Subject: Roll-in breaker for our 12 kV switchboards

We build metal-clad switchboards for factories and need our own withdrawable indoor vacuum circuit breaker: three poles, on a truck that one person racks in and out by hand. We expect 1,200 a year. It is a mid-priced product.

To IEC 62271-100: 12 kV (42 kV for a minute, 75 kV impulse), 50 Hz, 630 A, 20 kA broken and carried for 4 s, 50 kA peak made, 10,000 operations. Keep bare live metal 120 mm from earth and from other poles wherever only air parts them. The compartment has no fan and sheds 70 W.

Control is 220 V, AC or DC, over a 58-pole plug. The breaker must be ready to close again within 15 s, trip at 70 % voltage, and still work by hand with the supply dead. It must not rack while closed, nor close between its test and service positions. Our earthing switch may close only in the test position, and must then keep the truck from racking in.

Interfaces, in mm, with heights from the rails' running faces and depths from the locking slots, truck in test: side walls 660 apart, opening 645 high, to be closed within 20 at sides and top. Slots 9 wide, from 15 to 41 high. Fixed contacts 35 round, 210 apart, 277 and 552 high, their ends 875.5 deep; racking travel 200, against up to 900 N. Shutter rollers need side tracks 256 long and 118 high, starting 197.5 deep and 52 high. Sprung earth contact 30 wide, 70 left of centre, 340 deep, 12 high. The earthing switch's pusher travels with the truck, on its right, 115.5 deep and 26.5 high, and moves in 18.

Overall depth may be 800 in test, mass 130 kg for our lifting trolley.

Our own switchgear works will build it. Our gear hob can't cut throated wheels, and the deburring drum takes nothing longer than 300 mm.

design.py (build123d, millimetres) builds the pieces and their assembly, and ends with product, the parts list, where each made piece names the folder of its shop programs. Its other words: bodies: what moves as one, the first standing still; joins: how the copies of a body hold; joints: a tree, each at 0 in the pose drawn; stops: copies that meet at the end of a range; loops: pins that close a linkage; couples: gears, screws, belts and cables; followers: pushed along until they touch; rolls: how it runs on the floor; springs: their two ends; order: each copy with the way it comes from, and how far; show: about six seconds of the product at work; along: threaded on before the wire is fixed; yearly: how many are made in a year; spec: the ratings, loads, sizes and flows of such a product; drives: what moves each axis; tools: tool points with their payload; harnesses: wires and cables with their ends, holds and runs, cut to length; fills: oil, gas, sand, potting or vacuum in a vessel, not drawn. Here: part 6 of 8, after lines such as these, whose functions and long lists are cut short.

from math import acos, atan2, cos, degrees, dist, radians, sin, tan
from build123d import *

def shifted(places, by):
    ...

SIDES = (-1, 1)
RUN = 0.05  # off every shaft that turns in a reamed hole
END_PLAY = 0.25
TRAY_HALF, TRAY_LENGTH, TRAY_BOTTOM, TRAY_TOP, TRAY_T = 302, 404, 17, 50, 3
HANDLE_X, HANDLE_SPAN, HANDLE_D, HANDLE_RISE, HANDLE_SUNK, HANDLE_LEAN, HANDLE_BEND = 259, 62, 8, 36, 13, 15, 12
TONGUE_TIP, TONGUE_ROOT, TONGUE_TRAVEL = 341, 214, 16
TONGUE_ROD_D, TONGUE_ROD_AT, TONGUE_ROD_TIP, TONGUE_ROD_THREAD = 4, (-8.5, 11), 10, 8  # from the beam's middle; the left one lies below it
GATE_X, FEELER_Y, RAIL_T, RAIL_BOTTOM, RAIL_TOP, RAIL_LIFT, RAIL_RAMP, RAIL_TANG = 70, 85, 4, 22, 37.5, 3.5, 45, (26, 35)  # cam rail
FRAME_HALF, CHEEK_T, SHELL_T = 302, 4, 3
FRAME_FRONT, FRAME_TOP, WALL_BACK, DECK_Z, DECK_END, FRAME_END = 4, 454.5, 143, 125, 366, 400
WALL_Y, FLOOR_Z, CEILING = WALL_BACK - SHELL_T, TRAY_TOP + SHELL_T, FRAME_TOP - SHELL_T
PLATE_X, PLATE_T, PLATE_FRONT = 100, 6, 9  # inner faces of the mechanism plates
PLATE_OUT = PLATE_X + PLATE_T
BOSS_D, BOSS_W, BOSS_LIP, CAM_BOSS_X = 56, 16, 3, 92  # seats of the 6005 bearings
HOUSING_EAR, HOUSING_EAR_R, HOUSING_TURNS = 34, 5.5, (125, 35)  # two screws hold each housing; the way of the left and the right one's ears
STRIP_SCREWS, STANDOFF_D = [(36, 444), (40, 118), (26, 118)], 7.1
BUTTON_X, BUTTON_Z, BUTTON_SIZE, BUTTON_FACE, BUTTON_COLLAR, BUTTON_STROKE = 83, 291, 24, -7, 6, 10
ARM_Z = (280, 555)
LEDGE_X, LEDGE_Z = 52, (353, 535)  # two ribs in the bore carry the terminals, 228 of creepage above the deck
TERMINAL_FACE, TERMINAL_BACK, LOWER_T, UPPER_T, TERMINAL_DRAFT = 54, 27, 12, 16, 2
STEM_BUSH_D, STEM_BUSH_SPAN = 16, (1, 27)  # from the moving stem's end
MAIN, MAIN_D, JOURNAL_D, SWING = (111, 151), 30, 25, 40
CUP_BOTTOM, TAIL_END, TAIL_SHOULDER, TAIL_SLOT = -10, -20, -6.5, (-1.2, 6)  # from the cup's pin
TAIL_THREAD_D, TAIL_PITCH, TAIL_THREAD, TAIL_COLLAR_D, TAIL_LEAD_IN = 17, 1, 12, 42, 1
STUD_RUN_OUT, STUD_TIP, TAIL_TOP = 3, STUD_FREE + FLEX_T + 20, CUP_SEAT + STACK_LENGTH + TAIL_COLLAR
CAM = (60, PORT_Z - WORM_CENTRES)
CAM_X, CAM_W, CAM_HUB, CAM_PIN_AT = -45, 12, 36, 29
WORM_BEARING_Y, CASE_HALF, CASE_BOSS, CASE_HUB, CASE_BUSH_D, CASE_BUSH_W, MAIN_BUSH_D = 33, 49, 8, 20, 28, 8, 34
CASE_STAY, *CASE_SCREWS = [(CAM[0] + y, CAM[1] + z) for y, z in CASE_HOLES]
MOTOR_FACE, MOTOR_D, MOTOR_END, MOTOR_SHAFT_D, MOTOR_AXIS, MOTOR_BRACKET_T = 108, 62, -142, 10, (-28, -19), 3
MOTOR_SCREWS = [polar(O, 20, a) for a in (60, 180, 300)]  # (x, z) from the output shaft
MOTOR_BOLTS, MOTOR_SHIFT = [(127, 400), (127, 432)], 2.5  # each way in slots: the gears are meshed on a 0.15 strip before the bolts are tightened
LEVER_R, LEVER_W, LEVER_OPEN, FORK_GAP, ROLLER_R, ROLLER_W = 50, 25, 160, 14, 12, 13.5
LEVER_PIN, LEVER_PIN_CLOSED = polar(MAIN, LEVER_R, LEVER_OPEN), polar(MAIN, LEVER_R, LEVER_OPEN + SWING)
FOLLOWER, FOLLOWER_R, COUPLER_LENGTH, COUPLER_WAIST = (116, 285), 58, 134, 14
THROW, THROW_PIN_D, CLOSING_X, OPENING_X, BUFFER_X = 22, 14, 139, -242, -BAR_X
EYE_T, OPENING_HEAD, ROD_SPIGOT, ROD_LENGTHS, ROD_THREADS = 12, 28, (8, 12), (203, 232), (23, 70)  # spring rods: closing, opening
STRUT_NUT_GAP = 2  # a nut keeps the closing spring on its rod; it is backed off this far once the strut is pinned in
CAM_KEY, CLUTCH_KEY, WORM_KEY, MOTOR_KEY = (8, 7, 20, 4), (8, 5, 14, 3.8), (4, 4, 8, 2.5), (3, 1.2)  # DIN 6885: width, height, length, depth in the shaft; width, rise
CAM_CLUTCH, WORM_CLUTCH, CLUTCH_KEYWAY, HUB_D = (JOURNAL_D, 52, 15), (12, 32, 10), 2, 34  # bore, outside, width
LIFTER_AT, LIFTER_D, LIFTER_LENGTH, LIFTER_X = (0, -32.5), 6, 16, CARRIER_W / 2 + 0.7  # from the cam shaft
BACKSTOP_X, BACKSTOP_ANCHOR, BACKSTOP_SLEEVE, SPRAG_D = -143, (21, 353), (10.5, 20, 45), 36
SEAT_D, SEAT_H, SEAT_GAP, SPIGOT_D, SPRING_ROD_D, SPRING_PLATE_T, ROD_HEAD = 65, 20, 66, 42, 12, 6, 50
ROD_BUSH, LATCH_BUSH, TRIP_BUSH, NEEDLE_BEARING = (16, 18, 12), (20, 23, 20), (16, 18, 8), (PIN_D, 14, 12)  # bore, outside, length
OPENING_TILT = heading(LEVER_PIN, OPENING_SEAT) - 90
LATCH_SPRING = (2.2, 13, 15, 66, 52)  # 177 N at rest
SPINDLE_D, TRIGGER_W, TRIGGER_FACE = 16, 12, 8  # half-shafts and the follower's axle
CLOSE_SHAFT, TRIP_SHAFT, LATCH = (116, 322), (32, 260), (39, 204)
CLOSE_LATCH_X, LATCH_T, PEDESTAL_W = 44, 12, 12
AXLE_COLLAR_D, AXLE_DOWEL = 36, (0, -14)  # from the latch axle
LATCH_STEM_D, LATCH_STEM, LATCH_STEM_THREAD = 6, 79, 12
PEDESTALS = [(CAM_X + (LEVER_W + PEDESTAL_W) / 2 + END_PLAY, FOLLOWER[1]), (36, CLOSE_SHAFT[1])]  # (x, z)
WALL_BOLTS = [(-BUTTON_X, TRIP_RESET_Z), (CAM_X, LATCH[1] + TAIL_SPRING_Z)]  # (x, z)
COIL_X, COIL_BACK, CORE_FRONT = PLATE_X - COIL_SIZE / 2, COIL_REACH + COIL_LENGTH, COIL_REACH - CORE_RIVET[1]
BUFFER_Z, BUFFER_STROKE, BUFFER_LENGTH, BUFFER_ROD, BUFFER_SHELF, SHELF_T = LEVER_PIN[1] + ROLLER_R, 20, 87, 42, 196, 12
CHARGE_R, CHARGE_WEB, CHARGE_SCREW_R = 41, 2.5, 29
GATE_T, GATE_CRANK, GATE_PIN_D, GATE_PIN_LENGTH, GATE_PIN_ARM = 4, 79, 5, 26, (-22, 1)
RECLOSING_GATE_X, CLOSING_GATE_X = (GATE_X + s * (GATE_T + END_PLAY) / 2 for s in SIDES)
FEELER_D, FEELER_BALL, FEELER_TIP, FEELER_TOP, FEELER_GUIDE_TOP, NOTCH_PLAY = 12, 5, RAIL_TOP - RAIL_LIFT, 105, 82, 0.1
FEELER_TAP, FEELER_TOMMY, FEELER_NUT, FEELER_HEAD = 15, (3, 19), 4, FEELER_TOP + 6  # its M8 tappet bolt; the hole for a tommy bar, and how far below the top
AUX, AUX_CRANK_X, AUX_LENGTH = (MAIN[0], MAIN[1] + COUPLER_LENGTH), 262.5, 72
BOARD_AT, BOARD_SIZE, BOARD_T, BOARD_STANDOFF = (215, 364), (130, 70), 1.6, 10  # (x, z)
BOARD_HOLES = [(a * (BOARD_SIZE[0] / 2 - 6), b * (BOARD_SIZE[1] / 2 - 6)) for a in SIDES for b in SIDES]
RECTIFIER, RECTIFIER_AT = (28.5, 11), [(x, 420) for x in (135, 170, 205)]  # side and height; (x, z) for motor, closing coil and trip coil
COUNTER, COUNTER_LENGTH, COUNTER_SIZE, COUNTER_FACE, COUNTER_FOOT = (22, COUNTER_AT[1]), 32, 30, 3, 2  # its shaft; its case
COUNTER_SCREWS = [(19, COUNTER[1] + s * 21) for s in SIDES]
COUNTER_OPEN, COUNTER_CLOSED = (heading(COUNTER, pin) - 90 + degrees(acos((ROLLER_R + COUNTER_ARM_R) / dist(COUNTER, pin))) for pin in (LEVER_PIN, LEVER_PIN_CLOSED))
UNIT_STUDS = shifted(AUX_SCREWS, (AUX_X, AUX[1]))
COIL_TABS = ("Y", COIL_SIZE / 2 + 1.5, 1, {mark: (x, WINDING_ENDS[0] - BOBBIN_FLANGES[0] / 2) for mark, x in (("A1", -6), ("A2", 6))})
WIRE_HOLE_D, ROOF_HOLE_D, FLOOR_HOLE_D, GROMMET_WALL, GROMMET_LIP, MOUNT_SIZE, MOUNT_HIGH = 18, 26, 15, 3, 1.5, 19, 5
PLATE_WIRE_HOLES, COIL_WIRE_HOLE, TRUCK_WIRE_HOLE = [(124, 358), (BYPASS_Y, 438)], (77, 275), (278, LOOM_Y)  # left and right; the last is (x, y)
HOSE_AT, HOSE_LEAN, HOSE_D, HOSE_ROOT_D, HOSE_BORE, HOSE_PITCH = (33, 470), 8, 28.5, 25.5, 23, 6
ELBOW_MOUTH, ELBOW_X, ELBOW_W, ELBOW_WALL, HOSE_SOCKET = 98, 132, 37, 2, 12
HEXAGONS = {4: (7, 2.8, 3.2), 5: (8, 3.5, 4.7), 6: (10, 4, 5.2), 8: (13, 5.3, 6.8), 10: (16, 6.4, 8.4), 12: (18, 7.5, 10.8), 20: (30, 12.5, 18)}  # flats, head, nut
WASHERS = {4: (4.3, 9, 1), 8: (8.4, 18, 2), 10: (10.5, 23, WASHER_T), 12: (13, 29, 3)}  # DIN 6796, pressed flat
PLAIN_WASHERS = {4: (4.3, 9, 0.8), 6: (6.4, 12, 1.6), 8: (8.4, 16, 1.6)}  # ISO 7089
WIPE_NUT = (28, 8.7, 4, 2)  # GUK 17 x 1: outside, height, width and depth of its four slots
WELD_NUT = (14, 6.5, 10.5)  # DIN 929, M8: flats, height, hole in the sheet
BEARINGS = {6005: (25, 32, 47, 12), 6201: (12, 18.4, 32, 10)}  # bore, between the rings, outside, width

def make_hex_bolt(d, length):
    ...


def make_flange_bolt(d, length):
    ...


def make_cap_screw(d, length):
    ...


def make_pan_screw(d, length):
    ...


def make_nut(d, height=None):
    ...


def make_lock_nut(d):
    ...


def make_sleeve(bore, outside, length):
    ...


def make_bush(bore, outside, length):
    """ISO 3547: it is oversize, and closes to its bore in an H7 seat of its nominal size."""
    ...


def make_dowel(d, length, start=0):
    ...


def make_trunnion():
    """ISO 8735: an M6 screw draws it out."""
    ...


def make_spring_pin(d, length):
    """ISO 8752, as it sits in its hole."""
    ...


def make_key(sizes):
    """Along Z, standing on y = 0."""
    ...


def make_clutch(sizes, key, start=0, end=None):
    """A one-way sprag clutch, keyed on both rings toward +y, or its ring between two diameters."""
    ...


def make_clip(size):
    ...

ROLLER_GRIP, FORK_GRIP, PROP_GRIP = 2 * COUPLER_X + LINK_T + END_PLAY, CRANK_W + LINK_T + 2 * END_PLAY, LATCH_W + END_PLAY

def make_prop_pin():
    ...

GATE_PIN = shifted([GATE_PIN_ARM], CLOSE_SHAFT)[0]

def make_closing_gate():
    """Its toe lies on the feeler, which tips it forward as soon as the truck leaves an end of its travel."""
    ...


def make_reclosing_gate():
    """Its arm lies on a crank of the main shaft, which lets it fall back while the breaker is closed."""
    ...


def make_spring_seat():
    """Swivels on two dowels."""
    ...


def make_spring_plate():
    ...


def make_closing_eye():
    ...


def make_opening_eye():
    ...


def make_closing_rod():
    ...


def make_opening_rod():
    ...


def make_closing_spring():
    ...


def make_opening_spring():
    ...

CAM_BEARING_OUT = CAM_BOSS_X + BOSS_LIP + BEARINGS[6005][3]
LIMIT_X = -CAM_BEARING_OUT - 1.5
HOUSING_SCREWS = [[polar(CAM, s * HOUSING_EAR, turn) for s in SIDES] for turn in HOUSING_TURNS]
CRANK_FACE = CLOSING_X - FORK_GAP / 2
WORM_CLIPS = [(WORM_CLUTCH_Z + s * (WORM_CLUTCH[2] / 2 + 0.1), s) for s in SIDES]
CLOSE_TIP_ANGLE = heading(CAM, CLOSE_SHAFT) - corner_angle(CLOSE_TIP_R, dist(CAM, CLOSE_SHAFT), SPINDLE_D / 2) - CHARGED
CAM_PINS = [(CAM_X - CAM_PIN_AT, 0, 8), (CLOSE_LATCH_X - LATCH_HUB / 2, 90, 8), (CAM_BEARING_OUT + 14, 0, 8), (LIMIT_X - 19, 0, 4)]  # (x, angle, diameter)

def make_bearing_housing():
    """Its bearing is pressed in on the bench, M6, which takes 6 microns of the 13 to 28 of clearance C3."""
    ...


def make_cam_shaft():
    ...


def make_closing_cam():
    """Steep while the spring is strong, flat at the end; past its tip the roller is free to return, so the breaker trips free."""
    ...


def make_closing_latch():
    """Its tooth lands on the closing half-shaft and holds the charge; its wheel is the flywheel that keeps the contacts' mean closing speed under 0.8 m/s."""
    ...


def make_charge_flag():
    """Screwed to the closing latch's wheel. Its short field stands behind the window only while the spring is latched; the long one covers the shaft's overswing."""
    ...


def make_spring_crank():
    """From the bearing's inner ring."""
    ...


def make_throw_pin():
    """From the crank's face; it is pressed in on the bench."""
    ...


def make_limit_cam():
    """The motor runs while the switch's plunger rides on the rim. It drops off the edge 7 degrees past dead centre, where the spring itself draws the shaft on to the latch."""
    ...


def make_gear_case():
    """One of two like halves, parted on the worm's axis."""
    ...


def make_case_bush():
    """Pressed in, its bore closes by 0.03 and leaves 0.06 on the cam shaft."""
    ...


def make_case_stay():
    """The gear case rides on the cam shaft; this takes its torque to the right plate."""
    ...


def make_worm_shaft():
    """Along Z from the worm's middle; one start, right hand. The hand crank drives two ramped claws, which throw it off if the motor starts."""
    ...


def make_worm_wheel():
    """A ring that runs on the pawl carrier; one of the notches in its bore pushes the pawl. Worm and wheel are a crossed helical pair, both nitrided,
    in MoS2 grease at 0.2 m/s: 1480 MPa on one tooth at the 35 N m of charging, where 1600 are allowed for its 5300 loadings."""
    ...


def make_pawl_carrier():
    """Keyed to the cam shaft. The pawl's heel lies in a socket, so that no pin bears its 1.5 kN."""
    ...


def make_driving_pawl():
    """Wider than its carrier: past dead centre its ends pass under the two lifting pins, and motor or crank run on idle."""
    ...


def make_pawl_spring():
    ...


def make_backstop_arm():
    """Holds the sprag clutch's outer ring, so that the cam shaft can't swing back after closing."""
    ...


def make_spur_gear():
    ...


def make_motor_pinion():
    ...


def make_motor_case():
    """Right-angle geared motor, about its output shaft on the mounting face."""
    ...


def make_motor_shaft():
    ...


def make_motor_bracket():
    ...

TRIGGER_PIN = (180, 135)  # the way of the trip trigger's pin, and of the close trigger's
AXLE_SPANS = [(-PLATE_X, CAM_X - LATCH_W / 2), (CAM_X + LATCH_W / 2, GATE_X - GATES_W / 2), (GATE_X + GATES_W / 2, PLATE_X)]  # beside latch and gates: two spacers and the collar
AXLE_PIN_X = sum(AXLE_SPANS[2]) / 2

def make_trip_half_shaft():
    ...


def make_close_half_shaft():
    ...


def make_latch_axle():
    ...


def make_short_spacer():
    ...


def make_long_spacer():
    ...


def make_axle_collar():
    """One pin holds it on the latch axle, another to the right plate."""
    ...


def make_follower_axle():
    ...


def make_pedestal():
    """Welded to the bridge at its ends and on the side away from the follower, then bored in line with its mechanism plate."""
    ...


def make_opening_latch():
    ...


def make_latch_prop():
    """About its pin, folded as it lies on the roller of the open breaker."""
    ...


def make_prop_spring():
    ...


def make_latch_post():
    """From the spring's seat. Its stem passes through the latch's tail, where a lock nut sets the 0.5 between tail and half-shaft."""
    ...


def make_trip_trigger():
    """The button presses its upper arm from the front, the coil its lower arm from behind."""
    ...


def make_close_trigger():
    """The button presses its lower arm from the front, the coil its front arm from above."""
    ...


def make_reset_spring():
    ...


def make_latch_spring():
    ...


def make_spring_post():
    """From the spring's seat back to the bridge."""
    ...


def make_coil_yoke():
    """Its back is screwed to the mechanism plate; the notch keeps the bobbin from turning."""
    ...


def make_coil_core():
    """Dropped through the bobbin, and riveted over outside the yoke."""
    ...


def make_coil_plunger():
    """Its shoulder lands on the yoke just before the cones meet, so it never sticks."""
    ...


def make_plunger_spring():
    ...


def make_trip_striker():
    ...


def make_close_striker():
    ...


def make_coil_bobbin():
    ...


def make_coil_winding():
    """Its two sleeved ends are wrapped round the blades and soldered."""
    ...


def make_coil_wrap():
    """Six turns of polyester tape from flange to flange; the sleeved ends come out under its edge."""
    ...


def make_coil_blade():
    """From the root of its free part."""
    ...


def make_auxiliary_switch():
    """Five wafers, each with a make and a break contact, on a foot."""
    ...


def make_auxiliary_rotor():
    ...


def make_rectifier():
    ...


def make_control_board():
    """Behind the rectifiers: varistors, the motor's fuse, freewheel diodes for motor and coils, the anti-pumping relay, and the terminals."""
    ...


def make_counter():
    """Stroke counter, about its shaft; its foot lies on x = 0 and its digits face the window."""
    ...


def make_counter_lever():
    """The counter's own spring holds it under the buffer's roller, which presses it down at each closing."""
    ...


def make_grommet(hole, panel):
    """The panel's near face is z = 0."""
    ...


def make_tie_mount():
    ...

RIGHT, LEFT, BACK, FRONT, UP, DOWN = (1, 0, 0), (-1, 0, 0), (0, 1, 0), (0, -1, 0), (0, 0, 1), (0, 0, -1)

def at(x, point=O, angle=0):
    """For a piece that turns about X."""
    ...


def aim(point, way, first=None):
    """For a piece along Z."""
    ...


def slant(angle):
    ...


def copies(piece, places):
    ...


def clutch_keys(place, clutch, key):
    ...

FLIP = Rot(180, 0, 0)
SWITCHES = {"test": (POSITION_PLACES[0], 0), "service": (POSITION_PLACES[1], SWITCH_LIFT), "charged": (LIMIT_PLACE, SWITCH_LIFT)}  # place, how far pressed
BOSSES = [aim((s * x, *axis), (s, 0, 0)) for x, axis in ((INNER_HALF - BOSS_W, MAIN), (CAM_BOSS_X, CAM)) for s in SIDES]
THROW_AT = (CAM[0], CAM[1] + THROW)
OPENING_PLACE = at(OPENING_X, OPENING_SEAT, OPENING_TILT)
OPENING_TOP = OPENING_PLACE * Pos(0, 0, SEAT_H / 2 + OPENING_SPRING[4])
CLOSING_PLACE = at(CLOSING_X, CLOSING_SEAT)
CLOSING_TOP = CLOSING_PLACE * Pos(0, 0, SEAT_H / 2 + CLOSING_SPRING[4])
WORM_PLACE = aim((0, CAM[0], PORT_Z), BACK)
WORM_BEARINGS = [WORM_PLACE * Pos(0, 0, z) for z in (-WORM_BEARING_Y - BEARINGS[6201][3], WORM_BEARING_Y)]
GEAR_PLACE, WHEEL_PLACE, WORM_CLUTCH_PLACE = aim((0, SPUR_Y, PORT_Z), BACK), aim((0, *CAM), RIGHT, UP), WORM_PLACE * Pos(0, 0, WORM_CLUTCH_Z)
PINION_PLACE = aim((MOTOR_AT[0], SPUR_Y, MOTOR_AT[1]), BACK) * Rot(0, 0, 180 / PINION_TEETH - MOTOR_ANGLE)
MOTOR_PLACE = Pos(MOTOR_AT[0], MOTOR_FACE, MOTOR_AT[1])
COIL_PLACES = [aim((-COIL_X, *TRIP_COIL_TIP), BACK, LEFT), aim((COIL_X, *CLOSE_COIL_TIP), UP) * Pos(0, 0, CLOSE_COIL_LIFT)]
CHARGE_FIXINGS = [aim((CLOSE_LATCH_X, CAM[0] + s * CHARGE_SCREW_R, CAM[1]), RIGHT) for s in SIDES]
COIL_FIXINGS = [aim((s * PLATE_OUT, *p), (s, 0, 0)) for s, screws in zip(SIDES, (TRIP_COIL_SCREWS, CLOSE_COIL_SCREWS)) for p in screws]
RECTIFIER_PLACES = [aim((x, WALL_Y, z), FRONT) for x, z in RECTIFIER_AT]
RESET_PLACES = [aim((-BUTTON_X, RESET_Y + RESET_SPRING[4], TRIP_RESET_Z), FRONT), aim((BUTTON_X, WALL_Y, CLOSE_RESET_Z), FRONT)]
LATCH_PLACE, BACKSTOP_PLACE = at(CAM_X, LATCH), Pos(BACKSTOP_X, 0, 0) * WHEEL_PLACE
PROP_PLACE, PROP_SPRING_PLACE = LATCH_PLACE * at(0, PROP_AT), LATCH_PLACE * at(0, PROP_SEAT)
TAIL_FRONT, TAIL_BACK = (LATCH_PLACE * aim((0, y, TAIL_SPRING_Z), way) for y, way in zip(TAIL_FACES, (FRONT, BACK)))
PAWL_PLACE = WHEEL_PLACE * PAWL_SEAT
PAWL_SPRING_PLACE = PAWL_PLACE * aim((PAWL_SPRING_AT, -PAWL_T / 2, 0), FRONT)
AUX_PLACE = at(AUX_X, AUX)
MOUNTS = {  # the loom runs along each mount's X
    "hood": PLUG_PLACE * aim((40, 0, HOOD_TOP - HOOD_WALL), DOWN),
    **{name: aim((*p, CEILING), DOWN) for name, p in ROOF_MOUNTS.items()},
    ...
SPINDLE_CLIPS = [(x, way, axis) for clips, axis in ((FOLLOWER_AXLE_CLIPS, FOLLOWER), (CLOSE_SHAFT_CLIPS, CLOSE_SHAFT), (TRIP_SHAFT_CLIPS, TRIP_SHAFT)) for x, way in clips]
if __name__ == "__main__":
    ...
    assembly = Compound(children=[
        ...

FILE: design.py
        Pos(GATE_X, FEELER_Y, FEELER_HEAD) * make_hex_bolt(8, 16),  # Tappet bolt-1
        Pos(GATE_X, FEELER_Y, FEELER_TOP) * make_nut(8, FEELER_NUT),  # Tappet nut-1
        at(CLOSING_GATE_X, LATCH) * make_closing_gate(),  # Closing gate-1
        at(RECLOSING_GATE_X, LATCH) * make_reclosing_gate(),  # Reclosing gate-1
        aim((BUTTON_X + TRIGGER_W / 2, *GATE_PIN), LEFT) * make_dowel(GATE_PIN_D, GATE_PIN_LENGTH),  # Gate pin-1

        *copies(make_spring_seat(), [CLOSING_PLACE, OPENING_PLACE]),  # Spring seat
        *copies(make_trunnion(), [p * aim((s * (SEAT_GAP / 2 + PLATE_T), 0, 0), (-s, 0, 0)) for p in (CLOSING_PLACE, OPENING_PLACE) for s in SIDES]),  # Trunnion
        *copies(make_spring_plate(), [CLOSING_TOP, OPENING_TOP]),  # Spring plate
        CLOSING_PLACE * Pos(0, 0, SEAT_H / 2) * make_closing_spring(),  # Closing spring-1

        at(CLOSING_X, THROW_AT, 180) * make_closing_eye(),  # Closing eye-1
        at(CLOSING_X, THROW_AT, 180) * Pos(0, 0, ROD_HEAD) * make_closing_rod(),  # Closing rod-1
        aim((CLOSING_X - ROD_BUSH[2] / 2, *THROW_AT), RIGHT) * make_bush(*ROD_BUSH),  # Rod bush-1
        at(CRANK_FACE, THROW_AT) * make_throw_pin(),  # Throw pin-1
        aim((CRANK_FACE + FORK_GAP, *THROW_AT), RIGHT) * make_clip(12),  # Throw clip-1
        CLOSING_PLACE * Pos(0, 0, -SEAT_H / 2 - STRUT_NUT_GAP) * FLIP * make_lock_nut(12),  # Strut nut-1
        OPENING_PLACE * Pos(0, 0, SEAT_H / 2) * make_opening_spring(),  # Opening spring-1
        at(OPENING_X, LEVER_PIN, OPENING_TILT) * make_opening_eye(),  # Opening eye-1
        at(OPENING_X, LEVER_PIN, OPENING_TILT) * Pos(0, 0, OPENING_HEAD) * make_opening_rod(),  # Opening rod-1
        *copies(make_nut(12), [OPENING_TOP * Pos(0, 0, SPRING_PLATE_T + k * HEXAGONS[12][2]) for k in range(2)]),  # Spring nut

        at(0, CAM) * make_cam_shaft(),  # Cam shaft-1
        *copies(make_bearing_housing(), [p * Rot(0, 0, s * turn) for p, s, turn in zip(BOSSES[2:], SIDES, HOUSING_TURNS)]),  # Bearing housing
        *copies(make_pan_screw(4, 8), [aim((s * (CAM_BOSS_X + BOSS_W), *p), (s, 0, 0)) for s, screws in zip(SIDES, HOUSING_SCREWS) for p in screws]),  # Housing screw
        at(CAM_X, CAM) * make_closing_cam(),  # Closing cam-1
        at(CLOSE_LATCH_X, CAM, CLOSE_TIP_ANGLE) * make_closing_latch(),  # Closing latch-1
        at(CLOSE_LATCH_X, CAM) * make_charge_flag(),  # Charge flag-1
        *copies(make_pan_screw(4, 20), [p * Pos(0, 0, -CHARGE_WEB) * FLIP for p in CHARGE_FIXINGS]),  # Charge flag screw
        *copies(make_lock_nut(4), [p * Pos(0, 0, LATCH_T) for p in CHARGE_FIXINGS]),  # Charge flag nut
        at(CAM_BEARING_OUT, CAM) * make_spring_crank(),  # Spring crank-1
        at(LIMIT_X, CAM) * make_limit_cam(),  # Limit cam-1
        *copies(make_spring_pin(8, 32), [aim((x, *CAM), slant(angle)) * Pos(0, 0, -16) for x, angle, _ in CAM_PINS[:3]]),  # Cam dowel
        aim((CAM_PINS[3][0], CAM[0] - 15, CAM[1]), BACK) * make_spring_pin(4, 30),  # Limit pin-1
        *copies(make_gear_case(), [Location((0, *CAM), (0, 0, turn)) for turn in (180, 0)]),  # Gear case
        *copies(make_case_bush(), [aim((s * (CASE_HUB - CASE_BUSH_W - 1), *CAM), (s, 0, 0)) for s in SIDES]),  # Case bush
        *copies(make_cap_screw(6, 25), [aim((CASE_BOSS, *p), RIGHT) for p in CASE_SCREWS] + [aim((-CASE_BOSS, *CASE_STAY), LEFT)]),  # Case screw
        *copies(make_lock_nut(6), [aim((-CASE_BOSS, *p), LEFT) for p in CASE_SCREWS]),  # Case nut
        at(CASE_BOSS, CASE_STAY) * make_case_stay(),  # Case stay-1
        aim((PLATE_OUT, *CASE_STAY), RIGHT) * make_hex_bolt(10, 20),  # Stay bolt-1
        WORM_PLACE * make_worm_shaft(),  # Worm shaft-1
        *copies(make_sleeve(*BEARINGS[6201][:2], BEARINGS[6201][3]), WORM_BEARINGS),  # Worm bearing inner
        *copies(make_sleeve(*BEARINGS[6201][1:]), WORM_BEARINGS),  # Worm bearing outer
        WHEEL_PLACE * make_worm_wheel(),  # Worm wheel-1
        WHEEL_PLACE * make_pawl_carrier(),  # Pawl carrier-1
        WHEEL_PLACE * Pos(0, JOURNAL_D / 2 - CAM_KEY[3], 0) * make_key(CAM_KEY),  # Shaft key-1
        PAWL_PLACE * make_driving_pawl(),  # Driving pawl-1
        PAWL_SPRING_PLACE * make_pawl_spring(),  # Pawl spring-1
        *copies(make_dowel(LIFTER_D, LIFTER_LENGTH), [at(0, CAM) * aim((s * LIFTER_X, *LIFTER_AT), (s, 0, 0)) for s in SIDES]),  # Lifting pin
        BACKSTOP_PLACE * make_clutch(CAM_CLUTCH, CLUTCH_KEY, end=SPRAG_D),  # Sprag inner-1
        BACKSTOP_PLACE * make_clutch(CAM_CLUTCH, CLUTCH_KEY, start=SPRAG_D + RUN),  # Sprag outer-1
        *copies(make_key(CLUTCH_KEY), clutch_keys(BACKSTOP_PLACE, CAM_CLUTCH, CLUTCH_KEY)),  # Clutch key
        BACKSTOP_PLACE * make_backstop_arm(),  # Backstop arm-1
        aim((-PLATE_OUT, *BACKSTOP_ANCHOR), LEFT) * make_sleeve(*BACKSTOP_SLEEVE),  # Anchor sleeve-1
        aim((-PLATE_X, *BACKSTOP_ANCHOR), RIGHT) * make_hex_bolt(10, 65),  # Anchor bolt-1
        aim((-PLATE_OUT - BACKSTOP_SLEEVE[2], *BACKSTOP_ANCHOR), LEFT) * make_lock_nut(10),  # Anchor nut-1
        GEAR_PLACE * make_spur_gear(),  # Spur gear-1
        WORM_CLUTCH_PLACE * make_clutch(WORM_CLUTCH, WORM_KEY),  # Motor clutch-1
        *copies(make_key(WORM_KEY), clutch_keys(WORM_CLUTCH_PLACE, WORM_CLUTCH, WORM_KEY)),  # Gear key
        *copies(make_clip(9), [WORM_PLACE * aim((0, 0, z), (0, 0, way)) for z, way in WORM_CLIPS]),  # Worm clip
        PINION_PLACE * make_motor_pinion(),  # Motor pinion-1
        PINION_PLACE * make_motor_shaft(),  # Motor shaft-1
        MOTOR_PLACE * make_motor_case(),  # Motor case-1
        MOTOR_PLACE * make_motor_bracket(),  # Motor bracket-1
        *copies(make_pan_screw(5, 10), [MOTOR_PLACE * aim((x, MOTOR_BRACKET_T, z), BACK) for x, z in MOTOR_SCREWS]),  # Motor screw
        *copies(make_flange_bolt(6, 12), [aim((-PLATE_OUT - MOTOR_BRACKET_T, *p), LEFT) for p in MOTOR_BOLTS]),  # Motor bolt

        *copies(make_pedestal(), [Pos(x, FOLLOWER[0], z) for x, z in PEDESTALS]),  # Pedestal
        Pos(RESET_PLACES[0].position) * make_spring_post(),  # Spring post-1
        Pos(TAIL_BACK.position) * Pos(0, LATCH_SPRING[4], 0) * make_latch_post(),  # Latch post-1
        *copies(make_flange_bolt(6, 20), [aim((x, WALL_BACK, z), BACK) for x, z in WALL_BOLTS]),  # Wall bolt
        at(0, FOLLOWER) * make_follower_axle(),  # Follower axle-1
        at(0, LATCH) * make_latch_axle(),  # Latch axle-1
        aim((AXLE_SPANS[0][0] + END_PLAY, *LATCH), RIGHT) * make_short_spacer(),  # Short spacer-1
        aim((AXLE_SPANS[1][0] + END_PLAY, *LATCH), RIGHT) * make_long_spacer(),  # Long spacer-1
        aim((AXLE_SPANS[2][0] + END_PLAY, *LATCH), RIGHT) * make_axle_collar(),  # Axle collar-1
        *copies(make_spring_pin(4, 30), [aim((AXLE_PIN_X, LATCH[0] - 15, LATCH[1]), BACK), at(PLATE_OUT, LATCH) * aim((0, *AXLE_DOWEL), LEFT)]),  # Axle pin
        LATCH_PLACE * make_opening_latch(),  # Opening latch-1
        PROP_PLACE * make_latch_prop(),  # Latch prop-1
        PROP_PLACE * make_prop_pin(),  # Prop pin-1
        PROP_PLACE * aim((PROP_GRIP / 2, 0, 0), RIGHT) * make_clip(8),  # Prop clip-1
        PROP_SPRING_PLACE * make_prop_spring(),  # Prop spring-1
        TAIL_FRONT * make_sleeve(*PLAIN_WASHERS[6]),  # Latch washer-1
        TAIL_FRONT * Pos(0, 0, PLAIN_WASHERS[6][2]) * make_lock_nut(6),  # Latch nut-1
        aim((CAM_X - LATCH_BUSH[2] / 2, *LATCH), RIGHT) * make_bush(*LATCH_BUSH),  # Latch bush-1
        at(0, TRIP_SHAFT) * make_trip_half_shaft(),  # Trip half-shaft-1
        at(0, CLOSE_SHAFT) * make_close_half_shaft(),  # Close half-shaft-1
        *copies(make_clip(12), [aim((x, *axis), (way, 0, 0)) for x, way, axis in SPINDLE_CLIPS]),  # Spindle clip
        at(-BUTTON_X, TRIP_SHAFT) * make_trip_trigger(),  # Trip trigger-1
        at(BUTTON_X, CLOSE_SHAFT) * make_close_trigger(),  # Close trigger-1
        *copies(make_spring_pin(4, 24), [aim((s * BUTTON_X, *axis), slant(angle)) * Pos(0, 0, -12) for s, axis, angle in zip(SIDES, (TRIP_SHAFT, CLOSE_SHAFT), TRIGGER_PIN)]),  # Trigger pin
        *copies(make_reset_spring(), RESET_PLACES),  # Reset spring
        TAIL_BACK * make_latch_spring(),  # Latch spring-1
        *copies(make_coil_yoke(), COIL_PLACES),  # Coil yoke
        *copies(make_coil_core(), COIL_PLACES),  # Coil core
        *copies(make_coil_bobbin(), COIL_PLACES),  # Coil bobbin
        *copies(make_coil_winding(), COIL_PLACES),  # Coil winding
        *copies(make_coil_wrap(), COIL_PLACES),  # Coil wrap
        *copies(make_coil_blade(), [p * Pos(x, COIL_TABS[1], z) for p in COIL_PLACES for x, z in COIL_TABS[3].values()]),  # Coil terminal
        *copies(make_coil_plunger(), COIL_PLACES),  # Coil plunger
        COIL_PLACES[0] * make_trip_striker(),  # Trip striker-1
        COIL_PLACES[1] * make_close_striker(),  # Close striker-1
        *copies(make_plunger_spring(), [p * Pos(0, 0, COIL_BACK) for p in COIL_PLACES]),  # Plunger spring
        *copies(make_clip(3.2), [p * Pos(0, 0, CORE_FRONT) * FLIP for p in COIL_PLACES]),  # Striker clip
        *copies(make_sleeve(*WASHERS[4]), COIL_FIXINGS),  # Coil washer
        *copies(make_cap_screw(4, 10), [p * Pos(0, 0, WASHERS[4][2]) for p in COIL_FIXINGS]),  # Coil screw

        AUX_PLACE * make_auxiliary_switch(),  # Auxiliary switch-1
        at(AUX_CRANK_X, AUX, LEVER_OPEN) * make_auxiliary_rotor(),  # Auxiliary rotor-1
        at(-PLATE_OUT, COUNTER) * make_counter(),  # Counter-1
        at(0, COUNTER, COUNTER_OPEN) * make_counter_lever(),  # Counter lever-1
        *copies(make_pan_screw(4, 8), [aim((-PLATE_OUT - COUNTER_FOOT, *p), LEFT) for p in COUNTER_SCREWS]),  # Counter screw
        *copies(make_dowel(4, 12), [aim((x, WALL_BACK, z), FRONT) for x, z in UNIT_STUDS]),  # Unit stud
        *copies(make_lock_nut(4), [aim((x, WALL_Y - 2, z), FRONT) for x, z in UNIT_STUDS]),  # Unit nut
        aim((BOARD_AT[0], WALL_Y - BOARD_STANDOFF, BOARD_AT[1]), FRONT) * make_control_board(),  # Control board-1
        *copies(make_sleeve(4, STANDOFF_D, BOARD_STANDOFF + SHELL_T), [aim((x, WALL_BACK, z), FRONT) for x, z in shifted(BOARD_HOLES, BOARD_AT)]),  # Standoff
        *copies(make_pan_screw(4, 8), [aim((x, WALL_Y - BOARD_STANDOFF - BOARD_T, z), FRONT) for x, z in shifted(BOARD_HOLES, BOARD_AT)]),  # Board screw
        *copies(make_rectifier(), RECTIFIER_PLACES),  # Rectifier
        *copies(make_sleeve(*PLAIN_WASHERS[4]), [p * Pos(0, 0, RECTIFIER[1]) for p in RECTIFIER_PLACES]),  # Rectifier washer
        *copies(make_dowel(4, 22), [p * Pos(0, 0, -SHELL_T) for p in RECTIFIER_PLACES]),  # Rectifier stud
        *copies(make_lock_nut(4), [p * Pos(0, 0, RECTIFIER[1] + PLAIN_WASHERS[4][2]) for p in RECTIFIER_PLACES]),  # Rectifier nut
        Pos(ELBOW_X, HOSE_AT[0], CEILING) * make_grommet(ROOF_HOLE_D, SHELL_T),  # Roof grommet-1
        Pos(*TRUCK_WIRE_HOLE, TRAY_TOP) * make_grommet(FLOOR_HOLE_D, SHELL_T),  # Floor grommet-1
        *copies(make_grommet(WIRE_HOLE_D, PLATE_T), [aim((s * PLATE_X, *p), (s, 0, 0)) for s, p in ((1, PLATE_WIRE_HOLES[1]), (-1, PLATE_WIRE_HOLES[0]), (-1, COIL_WIRE_HOLE))]),  # Plate grommet
        *copies(make_tie_mount(), MOUNTS.values()),  # Tie mount
    ])


# ======== Product

def n(name, *numbers):
    return [f"{name}-{k}" for k in numbers or (1,)]


def run(name, count, batch=1):
    """The copies of a piece in its first, second, ... batch of that many."""
    return n(name, *range(count * (batch - 1) + 1, count * batch + 1))


def ones(*names, k=1):
    return [f"{name}-{k}" for name in names]


def made(material, finish, *names, **words):
    return {name: {"folder": name.lower().replace(" ", "_").replace("-", "_"), "material": material, "finish": finish, **words} for name in names}


def bought(what, *names, **words):
    return {name: {"bought": what, **words} for name in names}


def thread(male, d, pitch, start, end):
    return {"male": male, "d": d, "pitch": pitch, "from": start, "to": end}


def tongue_thread(side):
    x, y, z = TONGUE_ROOT - HANDLE_X, TONGUE_ROD_AT[0], side * TONGUE_ROD_AT[1]
    return thread(False, TONGUE_ROD_D, 0.7, (x, y, z), (x + TONGUE_ROD_THREAD + 1, y, z))


def joined(kind, these, those):
    """Each of these to its partner in those, or all to one."""
    return [[a, b, kind] for a, b in zip(these, those if isinstance(those, list) else [those] * len(these))]


def hinge(name, on, point, axis=RIGHT, **words):
    return {"name": name, "type": "hinge", "on": on, "moves": name, "at": point, "axis": axis, **words}


def slide(name, on, point, axis, travel, **words):
    return {"name": name, "type": "slide", "on": on, "moves": name, "at": point, "axis": axis, "range": travel, **words}


def put(these, way=None, travel=40, **words):
    return {"put": these if isinstance(these, list) else [these], **({"from": way, "travel": travel} if way else {}), **words}


def reach_in(these, way, travel, out=(0, -160, 0)):
    """In through the open front of the box, then along its own way."""
    return put(these, path=[tuple(travel * v for v in way), out])


def group(name, *steps):
    return {"group": name, "steps": list(steps)}


def mounts(*names):
    return n("Tie mount", *(list(MOUNTS).index(name) + 1 for name in names))


def spot(place, *offset):
    return tuple((place * Pos(*offset)).position)


def way_of(place, *way):
    return tuple((place * Pos(*way)).position - place.position)


GREY, PALE_GREEN, EPOXY, ZINC, OLIVE_ZINC = "#a9b6bd paint", "#a9c4bc plastic", "#1f1515 plastic", "zinc steel", "#85826c zinc steel"
POLES = (1, 2, 3)
ROCKERS = [run("Rocker", 2), run("Locking rocker", 2), run("Rocker", 2, 2)]
STRIKERS = ["Trip striker-1", "Close striker-1"]
RELEASES = list(zip((1, 2), ("trip coil", "close coil"), COIL_PLACES))
SPIGOT_THREAD = thread(True, ROD_SPIGOT[0], 1.25, (0, 0, -2.5), (0, 0, -ROD_SPIGOT[1]))

PIECES = {
    **made("mild steel S235", OLIVE_ZINC, "Tray", "Left wheel guard", "Right wheel guard", "Bar guide", "Slide guide", "Guide bar", "Cam rail"),
    **made("structural steel S355", OLIVE_ZINC, "Front beam", "Beam gusset", "Earthing slide"),
    **made("steel C45", OLIVE_ZINC, "Wheel", "Wheel axle"),
    **made("steel C45", ZINC, "Racking screw", "Main shaft", "Pole crank", "Drive lever", "Cam follower", "Feeler", "Tongue catch",
           "Spring seat", "Spring plate", "Follower axle", "Spring cup"),
    **made("steel C45", ZINC, "Left tongue", threads=[tongue_thread(-1)]),
    **made("steel C45", ZINC, "Right tongue", threads=[tongue_thread(1)]),
    **made("steel C45", ZINC, "Rod tail", threads=[thread(True, TAIL_THREAD_D, TAIL_PITCH, (0, 0, TAIL_END + TAIL_THREAD), (0, 0, TAIL_END))]),
    **made("steel C45", ZINC, "Latch post", threads=[thread(True, LATCH_STEM_D, 1, (0, LATCH_STEM_THREAD - LATCH_STEM, 0), (0, -LATCH_STEM, 0))]),
    **made("steel C45", ZINC, "Tongue rod", threads=[thread(True, TONGUE_ROD_D, 0.7, (0, 0, 0), (0, 0, -TONGUE_ROD_THREAD))]),
    **made("steel C45", ZINC, "Closing rod", threads=[SPIGOT_THREAD, thread(True, SPRING_ROD_D, 1.75, (0, 0, ROD_LENGTHS[0] - ROD_THREADS[0]), (0, 0, ROD_LENGTHS[0]))]),
    **made("steel C45", ZINC, "Opening rod", threads=[SPIGOT_THREAD, thread(True, SPRING_ROD_D, 1.75, (0, 0, ROD_LENGTHS[1] - ROD_THREADS[1]), (0, 0, ROD_LENGTHS[1]))]),
    **made("steel C45", ZINC, "Closing eye", threads=[thread(False, ROD_SPIGOT[0], 1.25, (0, 0, ROD_HEAD), (0, 0, ROD_HEAD - ROD_SPIGOT[1] - 2))]),
    **made("steel C45", ZINC, "Opening eye", threads=[thread(False, ROD_SPIGOT[0], 1.25, (0, 0, OPENING_HEAD), (0, 0, OPENING_HEAD - ROD_SPIGOT[1] - 2))]),
    **made("steel C45", ZINC, "Rod stud", threads=[thread(True, 12, 1.75, (0, 0, STUD_RUN_OUT), (0, 0, STUD_TIP))]),
    **made("alloy steel 42CrMo4", "blackened steel", "Cam shaft", "Spring crank", "Throw pin", "Spur gear", "Motor pinion", "Pawl carrier", "Latch axle"),
    **made("nitriding steel 31CrMoV9", "steel", "Worm shaft", "Worm wheel"),
    **made("case-hardening steel 16MnCr5", "blackened steel", "Closing cam", "Closing latch", "Opening latch", "Latch prop", "Driving pawl", "Trip half-shaft", "Close half-shaft", "Roller",
           "Crank pin", "Rocker pin", "Pivot pin", "Roller pin", "Fork pin", "Prop pin"),
    **made("free-cutting steel 11SMnPb30", ZINC, "Screw collar", "Stop collar", "Axle collar", "Bearing housing", "Link spacer", "Case stay", "Spring post", "Trip rod", "Close rod", "Coil plunger", "Lever pivot"),
    **made("cold-heading steel C10C", ZINC, "Coil core"),
    **made("structural steel S355", ZINC, "Rocker", "Locking rocker", "Pole link", "Coupler", "Closing gate", "Reclosing gate", "Locking fork", "Fork guide", "Backstop arm"),
    **made("mild steel S235", ZINC, "Rod guide", "Motor bracket", "Trip trigger", "Close trigger", "Short spacer", "Long spacer"),
    **made("mild steel S235", "chrome", "Handle"),
    **made("mild steel S235", GREY, "Frame shell", "Frame floor", "Cheek", "Left plate", "Right plate", "Bearing boss", "Deck rib", "Spring lug", "Pedestal bridge", "Pedestal", "Feeler guide", "Hook pocket"),
    **made("mild steel S235", GREY, "Buffer shelf", threads=[thread(False, 20, 1.5, (0, 0, SHELF_T), (0, 0, 0))]),
    **made("mild steel S235", "#8b9494 paint", "Left channel", "Right channel"),
    **made("steel DC01", GREY, "Front cover", "Shield", "Left strip", "Right strip"),
    **made("spring steel", "blackened steel", "Closing spring", "Opening spring", "Reset spring", "Latch spring", "Prop spring", "Pawl spring", "Tongue spring", "Catch spring", "Plunger spring", "Fork spring"),
    **made("bronze CuSn12", "bronze", "Racking nut", "Case bush"),
    **made("cast iron", "cast iron", "Thrust block"),
    **made("brass C360", "brass", "Cast-in insert", "Trip striker", "Close striker"),
    **made("steel DC01", ZINC, "Coil yoke"),
    **made("PBT-GF30 V0", "black plastic", "Coil bobbin"),
    **made("copper winding", "copper", "Coil winding"),
    **made("copper ETP", "tin", "Earthing shoe"),
    **made("copper ETP", "silver", "Tulip finger"),
    **made("copper OFHC", "copper", "Fixed stem", "Moving stem", "End shield", "Vapour shield"),
    **made("stainless steel 304", "stainless steel", "Stem bush", threads=[thread(False, 12, 1.75, *[(0, 0, z) for z in STEM_BUSH_SPAN])]),
    **made("nickel alloy Kovar", "nickel", "End cap"),
    **made("copper-chromium contact", "copper", "Contact disc", "Moving disc"),
    **made("ceramic Al2O3", "white ceramic", "Ceramic"),
    **made("stainless steel 304", "stainless steel", "Bellows shield", "Tulip spider", "Tulip ring"),
    **made("stainless steel 316L", "stainless steel", "Bellows"),
    **made("aluminium 6101-T6", "silver", "Contact arm"),
    **made("aluminium A356", "silver", "Lower terminal", threads=[thread(False, 12, 1.75, (0, TERMINAL_FACE, ARM_Z[0] - LEDGE_Z[0]), (0, TERMINAL_BACK, ARM_Z[0] - LEDGE_Z[0]))]),
    **made("aluminium A356", "silver", "Upper terminal", threads=[thread(False, 12, 1.75, (0, TERMINAL_FACE, ARM_Z[1] - LEDGE_Z[1]), (0, TERMINAL_BACK, ARM_Z[1] - LEDGE_Z[1]))]),
    **made("aluminium A356", "aluminium", "Gear case"),
    **made("cast epoxy", EPOXY, "Pole tube", "Pull rod"),
    **made("silicone", "#1b1b1d rubber", "Arm sleeve"),
    **made("PC V0", EPOXY, "Pole cap"),
    **made("PC V0", PALE_GREEN, "Hose elbow", "Plug hood", "Plug lid", "Plug lever"),
    **made("PA6", "white plastic", "Stem guide", "Limit cam"),
    **made("PP", "#b7c4c6 plastic", "Shaft cap"),
    **made("PP", "#98a3aa plastic", "Dust plug"),
    **made("ABS V0", "#33343f plastic", "Fascia"),
    **made("PC", "clear", "Flag pane"),
    **made("ABS V0", "#17a37d plastic", "Open button", folder="button"),
    **made("ABS V0", "#2a2830 plastic", "Close button", folder="button"),
    **made("ABS V0", "#c8343a plastic", "Position flag"),
    **made("ABS V0", "#33343f plastic", "Charge flag"),
    **made("FR4", "green plastic", "Control board"),

    **{name: {"bought": f"serrated flange bolt M{d} x {length}, DIN 6921, 8.8", "material": "steel", "finish": ZINC, "grams": grams, "threads": [thread(True, d, pitch, (0, 0, 0), (0, 0, -length))]}
       for name, d, pitch, length, grams in (("Shield screw", 6, 1, 10, 6), ("Motor bolt", 6, 1, 12, 6), ("Wall bolt", 6, 1, 20, 8), ("Foot bolt", 8, 1.25, 16, 14),
                                             ("Frame bolt", 10, 1.5, 20, 27), ("Shoe bolt", 10, 1.5, 30, 33))},
    **bought("ISO4017 M8x16", "Channel bolt", "Tappet bolt"), **bought("ISO4017 M8x18", "Link bolt"),
    **bought("ISO4017 M10x20", "Axle bolt", "Stay bolt"), **bought("ISO4017 M10x65", "Anchor bolt"), **bought("ISO4017 M12x55", "Stem bolt"),
    **bought("ISO4762 M4x10", "Coil screw"), **bought("ISO4762 M4x16", "Handle screw"),
    **bought("ISO4762 M6x16", "Nut screw"), **bought("ISO4762 M6x25", "Case screw"), **bought("ISO4762 M8x25", "Lower screw"), **bought("ISO4762 M8x30", "Upper screw"),
    **bought("ISO7045 M3x25", "Switch screw"), **bought("ISO7045 M4x8", "Elbow screw", "Board screw", "Counter screw", "Housing screw"), **bought("ISO7045 M4x10", "Guide screw"), **bought("ISO7045 M4x20", "Charge flag screw"),

    **bought("ISO7045 M5x10", "Motor screw", "Cover screw", "Strip screw"), **bought("ISO7045 M5x12", "Block screw", "Flag screw"), **bought("ISO7045 M6x16", "Earth screw"),
    **bought("TAPPING 3.5x9.5", "Fascia screw"), **bought("TAPPING 3.5x32", "Insert screw"), **bought("ROD M12x360", "Arm stud"),
    **bought("ISO4032 M6", "Earth nut"), **bought("ISO4032 M10", "Frame nut", "Shoe nut"), **bought("ISO4032 M12", "Arm nut", "Spring nut", "Stud nut"),
    **bought("ISO10511 M4", "Unit nut", "Rectifier nut", "Charge flag nut"), **bought("ISO7040 M6", "Case nut", "Guide nut", "Latch nut"), **bought("ISO7040 M10", "Anchor nut"),
    **bought("ISO7040 M12", "Strut nut"), **bought("ISO4035 M8", "Tappet nut"), **bought("ISO4035 M20x1.5", "Buffer nut"),
    **bought("self-locking slotted nut GUK 17 x 1", "Wipe nut", material="steel", finish=ZINC, grams=22, threads=[thread(False, TAIL_THREAD_D, TAIL_PITCH, (0, 0, 0), (0, 0, WIPE_NUT[1]))]),
    **bought("ISO7089 M4", "Rectifier washer"), **bought("ISO7089 M6", "Latch washer"), **bought("ISO7089 M8", "Upper washer"),
    **bought("STANDOFF M4x8", "Elbow standoff"), **bought("STANDOFF M4x13", "Standoff"), **bought("STANDOFF M5x8", "Cover standoff"), **bought("STANDOFF M5x19", "Strip spacer"),
    **bought("STUD M4x12", "Unit stud"), **bought("STUD M4x22", "Rectifier stud"), **bought("STUD M6x16", "Guide stud"), **bought("CLINCH M6", "Shield nut"),
    **bought("hexagon weld nut M8, DIN 929", "Channel nut", material="mild steel S235", finish=GREY, grams=6, threads=[thread(False, 8, 1.25, (0, 0, 0), (0, 0, WELD_NUT[1]))]),
    **bought("ISO2338 3x8", "Spider pin"), **bought("ISO2338 5x26", "Gate pin"), **bought("ISO2338 6x16", "Lifting pin"),
    **bought("hardened dowel pin 10 x 16 with M6 pulling thread, ISO 8735", "Trunnion", material="steel", finish="steel", grams=8),
    **{name: {"bought": f"slotted spring pin {size}, ISO 8752", "material": "spring steel", "finish": "blackened steel", "grams": grams} for name, size, grams in (
        ("Trigger pin", "4 x 24", 1.5), ("Slide pin", "4 x 24", 1.5), ("Axle pin", "4 x 30", 1.8), ("Limit pin", "4 x 30", 1.8),
        ("Stop pin", "6 x 20", 2.8), ("Collar pin", "6 x 26", 3.6), ("Cam dowel", "8 x 32", 8), ("Lever dowel", "8 x 45", 11))},
    **{name: {"bought": f"toothed lock washer {d}, DIN 6798 A", "material": "spring steel", "finish": ZINC, "grams": 0.3} for name, d in (("Cover washer", 5), ("Earth washer", 6))},
    **bought("parallel key 8 x 7 x 20, DIN 6885", "Shaft key", material="steel", finish="steel", grams=8),
    **bought("parallel key 8 x 5 x 14, DIN 6885", "Clutch key", material="steel", finish="steel", grams=4),
    **bought("parallel key 4 x 4 x 8, DIN 6885", "Gear key", material="steel", finish="steel", grams=1),
    **bought("circlip 25 x 1.2, DIN 471", "Shaft circlip", material="spring steel", finish="blackened steel", grams=2, flexible=True),
    **{name: {"bought": f"conical spring washer {d}, DIN 6796", "material": "spring steel", "finish": ZINC, "grams": grams} for name, d, grams in (
        ("Coil washer", 4, 0.4), ("Link washer", 8, 3), ("Shoe washer", 10, 6.5), ("Spring washer", 10, 6.5), ("Stem washer", 12, 12), ("Stud washer", 12, 12), ("Arm washer", 12, 12))},
    **bought("DIN6799 8", "Crank clip", "Rocker clip", "Pivot clip", "Roller clip", "Fork clip", "Prop clip"), **bought("DIN6799 9", "Worm clip"), **bought("DIN6799 12", "Spindle clip", "Throw clip"),
    **bought("DIN6799 3.2", "Striker clip"),
    **bought("BEARING 6005", "Bearing inner", "Bearing outer"),  # clearance C3
    **bought("BEARING 6201", "Worm bearing inner", "Worm bearing outer"),
    **bought("spacer sleeve 10.5 x 20 x 45", "Anchor sleeve", material="steel", finish=ZINC, grams=80),
    **bought("wrapped plain bearing 16 x 18 x 8, PTFE lined", "Trip bush", material="bronze", finish="bronze", grams=4),
    **bought("flanged plain bearing 30 x 34 x 12", "Flanged bush", material="bronze", finish="bronze", grams=29),
    **bought("wrapped plain bearing 16 x 18 x 12", "Rod bush", material="bronze", finish="bronze", grams=6),
    **bought("wrapped plain bearing 20 x 23 x 20, PTFE lined", "Latch bush", material="bronze", finish="bronze", grams=17),
    **bought("wrapped plain bearing 18 x 20 x 15", "Wheel bush", material="bronze", finish="bronze", grams=8),
    **bought("drawn cup needle bearing HK1012, 10 x 14 x 12", "Needle bearing", material="steel", finish="steel", grams=5),
    **bought("one-way sprag clutch 25 x 52 x 15, 85 N m", "Sprag inner", "Sprag outer", material="steel", finish="steel", grams=70),
    **bought("one-way sprag clutch 12 x 32 x 10, 9 N m", "Motor clutch", material="steel", finish="steel", grams=40),
    **bought("disc spring stack, 12 of DIN 2093 B 40", "Contact spring", material="spring steel", finish="blackened steel", grams=131),
    **bought("garter spring, hard-drawn stainless wire 1.0, coil 5, ring 50 when free, 47 N on a ring of 62", "Garter spring", material="stainless steel 304", finish="stainless steel", grams=12),
    **bought("flexible copper foil connector 40 x 6, 240 mm2, silvered ends", "Flexible link", material="copper", finish="copper", grams=270),
    **bought("corrugated conduit PA6, 28.5 outside", "Hose", material="PA6", finish="#34343e plastic", grams=70),
    **bought("58-pole keyed pin insert 250 V 10 A", "Plug insert", material="PC", finish="grey plastic", grams=110),
    **bought("oil buffer M20 x 1.5, stroke 20, 40 J, adjustable, with hardened striker cap", "Buffer body", material="steel", finish="blackened steel", grams=170, threads=[thread(True, 20, 1.5, (0, 0, 0), (0, 0, BUFFER_LENGTH))]),
    **bought("oil buffer M20 x 1.5, stroke 20, 40 J, adjustable, with hardened striker cap", "Buffer plunger", material="steel", finish="chrome", grams=16),
    **bought("worm geared motor 220 V DC 75 W, 170 rpm, 3 N m", "Motor case", material="steel", finish="black paint", grams=1650,
             threads=[thread(False, 5, 0.8, (x, 0, z), (x, -10, z)) for x, z in MOTOR_SCREWS]),
    **bought("worm geared motor 220 V DC 75 W, 170 rpm, 3 N m", "Motor shaft", material="steel", finish="steel", grams=26),
    **bought("polyester insulating tape 0.065, class B, 5 kV a layer", "Coil wrap", material="PET", finish="yellow plastic", grams=3, flexible=True),
    **bought("blade terminal 4.8 x 0.8, DIN 46244, barbed", "Coil terminal", material="brass", finish="tin", grams=0.4),
    **bought("bridge rectifier GBPC1510, moulded case, 1000 V 15 A", "Rectifier", material="epoxy moulding compound", finish="black plastic", grams=18),
    **bought("limit switch, two changeover contacts with blow-out magnets, 5 A, breaks 1 A inductive at 220 V DC", "Switch case", material="PA6", finish="black plastic", grams=22),
    **bought("limit switch, two changeover contacts with blow-out magnets, 5 A, breaks 1 A inductive at 220 V DC", "Switch plunger", material="acetal (POM)", finish="white plastic", grams=1),
    **bought("rotary auxiliary switch 5 NO + 5 NC, 220 V 10 A", "Auxiliary switch", material="PC", finish="grey plastic", grams=320),
    **bought("rotary auxiliary switch 5 NO + 5 NC, 220 V 10 A", "Auxiliary rotor", material="steel", finish=ZINC, grams=90),
    **bought("mechanical stroke counter, five digits, with sprung lever", "Counter", material="ABS", finish="black plastic", grams=45),
    **bought("mechanical stroke counter, five digits, with sprung lever", "Counter lever", material="steel", finish=ZINC, grams=11),
    **{name: {"bought": f"rubber grommet for hole {hole}, panel {panel}", "material": "rubber EPDM", "finish": "black rubber", "grams": 2} for name, hole, panel in (
        ("Roof grommet", ROOF_HOLE_D, SHELL_T), ("Floor grommet", FLOOR_HOLE_D, SHELL_T), ("Plate grommet", WIRE_HOLE_D, PLATE_T))},
    **bought("self-adhesive cable tie mount 19 x 19", "Tie mount", material="PA6", finish="white plastic", grams=1),
}

BODIES = {
    "truck": ["Tray-1"],
    "rack": ones("Front beam", "Beam gusset", "Thrust block", "Cam rail") + run("Guide bar", 2) + run("Block screw", 2) + run("Tongue spring", 2),
    "racking screw": ones("Racking screw", "Screw collar", "Collar pin", "Stop collar", "Stop pin"),
    "left handle": ["Left tongue-1", "Tongue rod-1", "Handle-1", "Catch spring-1"] + n("Handle screw", 1, 2), "left catch": ["Tongue catch-1"],
    "right handle": ["Right tongue-1", "Tongue rod-2", "Handle-2", "Catch spring-2"] + n("Handle screw", 3, 4), "right catch": ["Tongue catch-2"],
    **{f"wheel {k}": ones("Wheel", "Wheel bush", k=k) for k in (1, 2, 3, 4)},
    **{f"{name} switch": n("Switch plunger", k) for k, name in enumerate(SWITCHES, 1)},
    "earthing slide": ones("Earthing slide", "Slide pin"),
    "plug lever": ["Plug lever-1"],
    "open button": ones("Open button", "Trip rod"),
    "close button": ones("Close button", "Close rod"),
    **{name: ones("Coil plunger", "Striker clip", k=k) + [STRIKERS[k - 1]] for k, name, _ in RELEASES},
    "trip shaft": ones("Trip half-shaft", "Trip trigger", "Trigger pin") + n("Spindle clip", 6, 7),
    "close shaft": ones("Close half-shaft", "Close trigger", "Gate pin") + ["Trigger pin-2"] + n("Spindle clip", 4, 5),
    "opening latch": ones("Opening latch", "Latch bush", "Prop pin", "Prop clip", "Prop spring"), "latch prop": ["Latch prop-1"],
    "motor": ones("Motor shaft", "Motor pinion"),
    "worm": ones("Worm shaft", "Spur gear", "Motor clutch") + run("Worm bearing inner", 2) + run("Gear key", 2) + run("Worm clip", 2),  # under the hand crank the clutch slips and the spur gear stands
    "worm wheel": ["Worm wheel-1"], "pawl": ["Driving pawl-1"],
    "cam shaft": ones("Cam shaft", "Closing cam", "Closing latch", "Spring crank", "Limit cam", "Limit pin", "Pawl carrier", "Pawl spring", "Shaft key", "Throw pin") + run("Cam dowel", 3) + n("Bearing inner", 3, 4)
                 + ones("Sprag inner", "Clutch key", "Throw clip", "Charge flag") + run("Charge flag screw", 2) + run("Charge flag nut", 2) + n("Shaft circlip", 3, 4, 5),
    "closing seat": ["Spring seat-1"] + n("Trunnion", 1, 2),
    "closing rod": ones("Closing rod", "Closing eye", "Rod bush", "Spring plate", "Strut nut"),
    "opening seat": ["Spring seat-2"] + n("Trunnion", 3, 4),
    "opening rod": ["Opening rod-1", "Opening eye-1", "Spring plate-2"] + run("Spring nut", 2),
    "cam follower": ones("Cam follower", "Roller", "Needle bearing", "Roller pin", "Roller clip"),
    "coupler": n("Coupler", 1, 2),
    "main shaft": ones("Main shaft", "Position flag", "Flag screw") + run("Pole crank", 5) + run("Drive lever", 3) + run("Lever dowel", 8) + n("Bearing inner", 1, 2) + run("Shaft circlip", 2)
                  + n("Roller", 2, 3) + n("Needle bearing", 2, 3) + ones("Roller pin", "Roller clip", k=2) + run("Fork pin", 3) + run("Fork clip", 3) + run("Crank pin", 3) + run("Crank clip", 3),
    "buffer": ["Buffer plunger-1"], "counter": ["Counter lever-1"],
    "interlock": ["Locking fork-1"],
    "feeler": ones("Feeler", "Tappet bolt", "Tappet nut"), "closing gate": ["Closing gate-1"], "reclosing gate": ["Reclosing gate-1"],
    "auxiliary link": ["Coupler-3"],
    "auxiliary switch": ["Auxiliary rotor-1", "Fork pin-4", "Fork clip-4"],
}

JOINS = [
    *joined("weld", ones("Left wheel guard", "Right wheel guard", "Slide guide") + run("Bar guide", 2), "Tray-1"),
    *joined("weld", run("Guide bar", 2) + ones("Cam rail", "Beam gusset"), "Front beam-1"),
    *joined("weld", run("Cheek", 2) + ones("Left plate", "Right plate", "Buffer shelf") + run("Deck rib", 6) + run("Spring lug", 2), "Frame shell-1"),  # MIG fillets
    *joined("weld", run("Cheek", 2) + ones("Left plate", "Right plate", "Feeler guide") + ["Spring lug-3"], "Frame floor-1"),
    *joined("weld", ones("Left plate", "Right plate", "Frame shell") + run("Pedestal", 2), "Pedestal bridge-1"),
    *joined("weld", run("Channel nut", 4), n("Cheek", 1, 1, 2, 2)),
    *joined("weld", run("Bearing boss", 2) + run("Hook pocket", 2) + ["Buffer shelf-1"], 2 * run("Cheek", 2) + ["Left plate-1"]),
    *joined("weld", ones("Left strip", "Right strip"), "Shield-1"),  # spot welds
    *joined("press", ones("Stop pin", "Slide pin") + run("Axle pin", 2) + run("Lifting pin", 2), ones("Racking screw", "Earthing slide", "Latch axle", "Axle collar") + run("Gear case", 2)),
    *joined("press", ones("Collar pin", "Trip rod", "Close rod", "Motor pinion", "Throw pin"), ones("Racking screw", "Open button", "Close button", "Motor shaft", "Spring crank")),
    *joined("press", ones("Rod bush", "Latch bush", "Gate pin"), ones("Closing eye", "Opening latch", "Close trigger")),
    *joined("press", run("Wheel bush", 4) + run("Needle bearing", 3), run("Wheel", 4) + run("Roller", 3)),
    *joined("stake", run("Coil core", 2), run("Coil yoke", 2)),
    *joined("press", run("Coil terminal", 4), n("Coil bobbin", 1, 1, 2, 2)),
    *joined("solder", run("Coil terminal", 4), n("Coil winding", 1, 1, 2, 2)),
    *joined("glue", run("Coil winding", 2), run("Coil bobbin", 2)),  # varnish
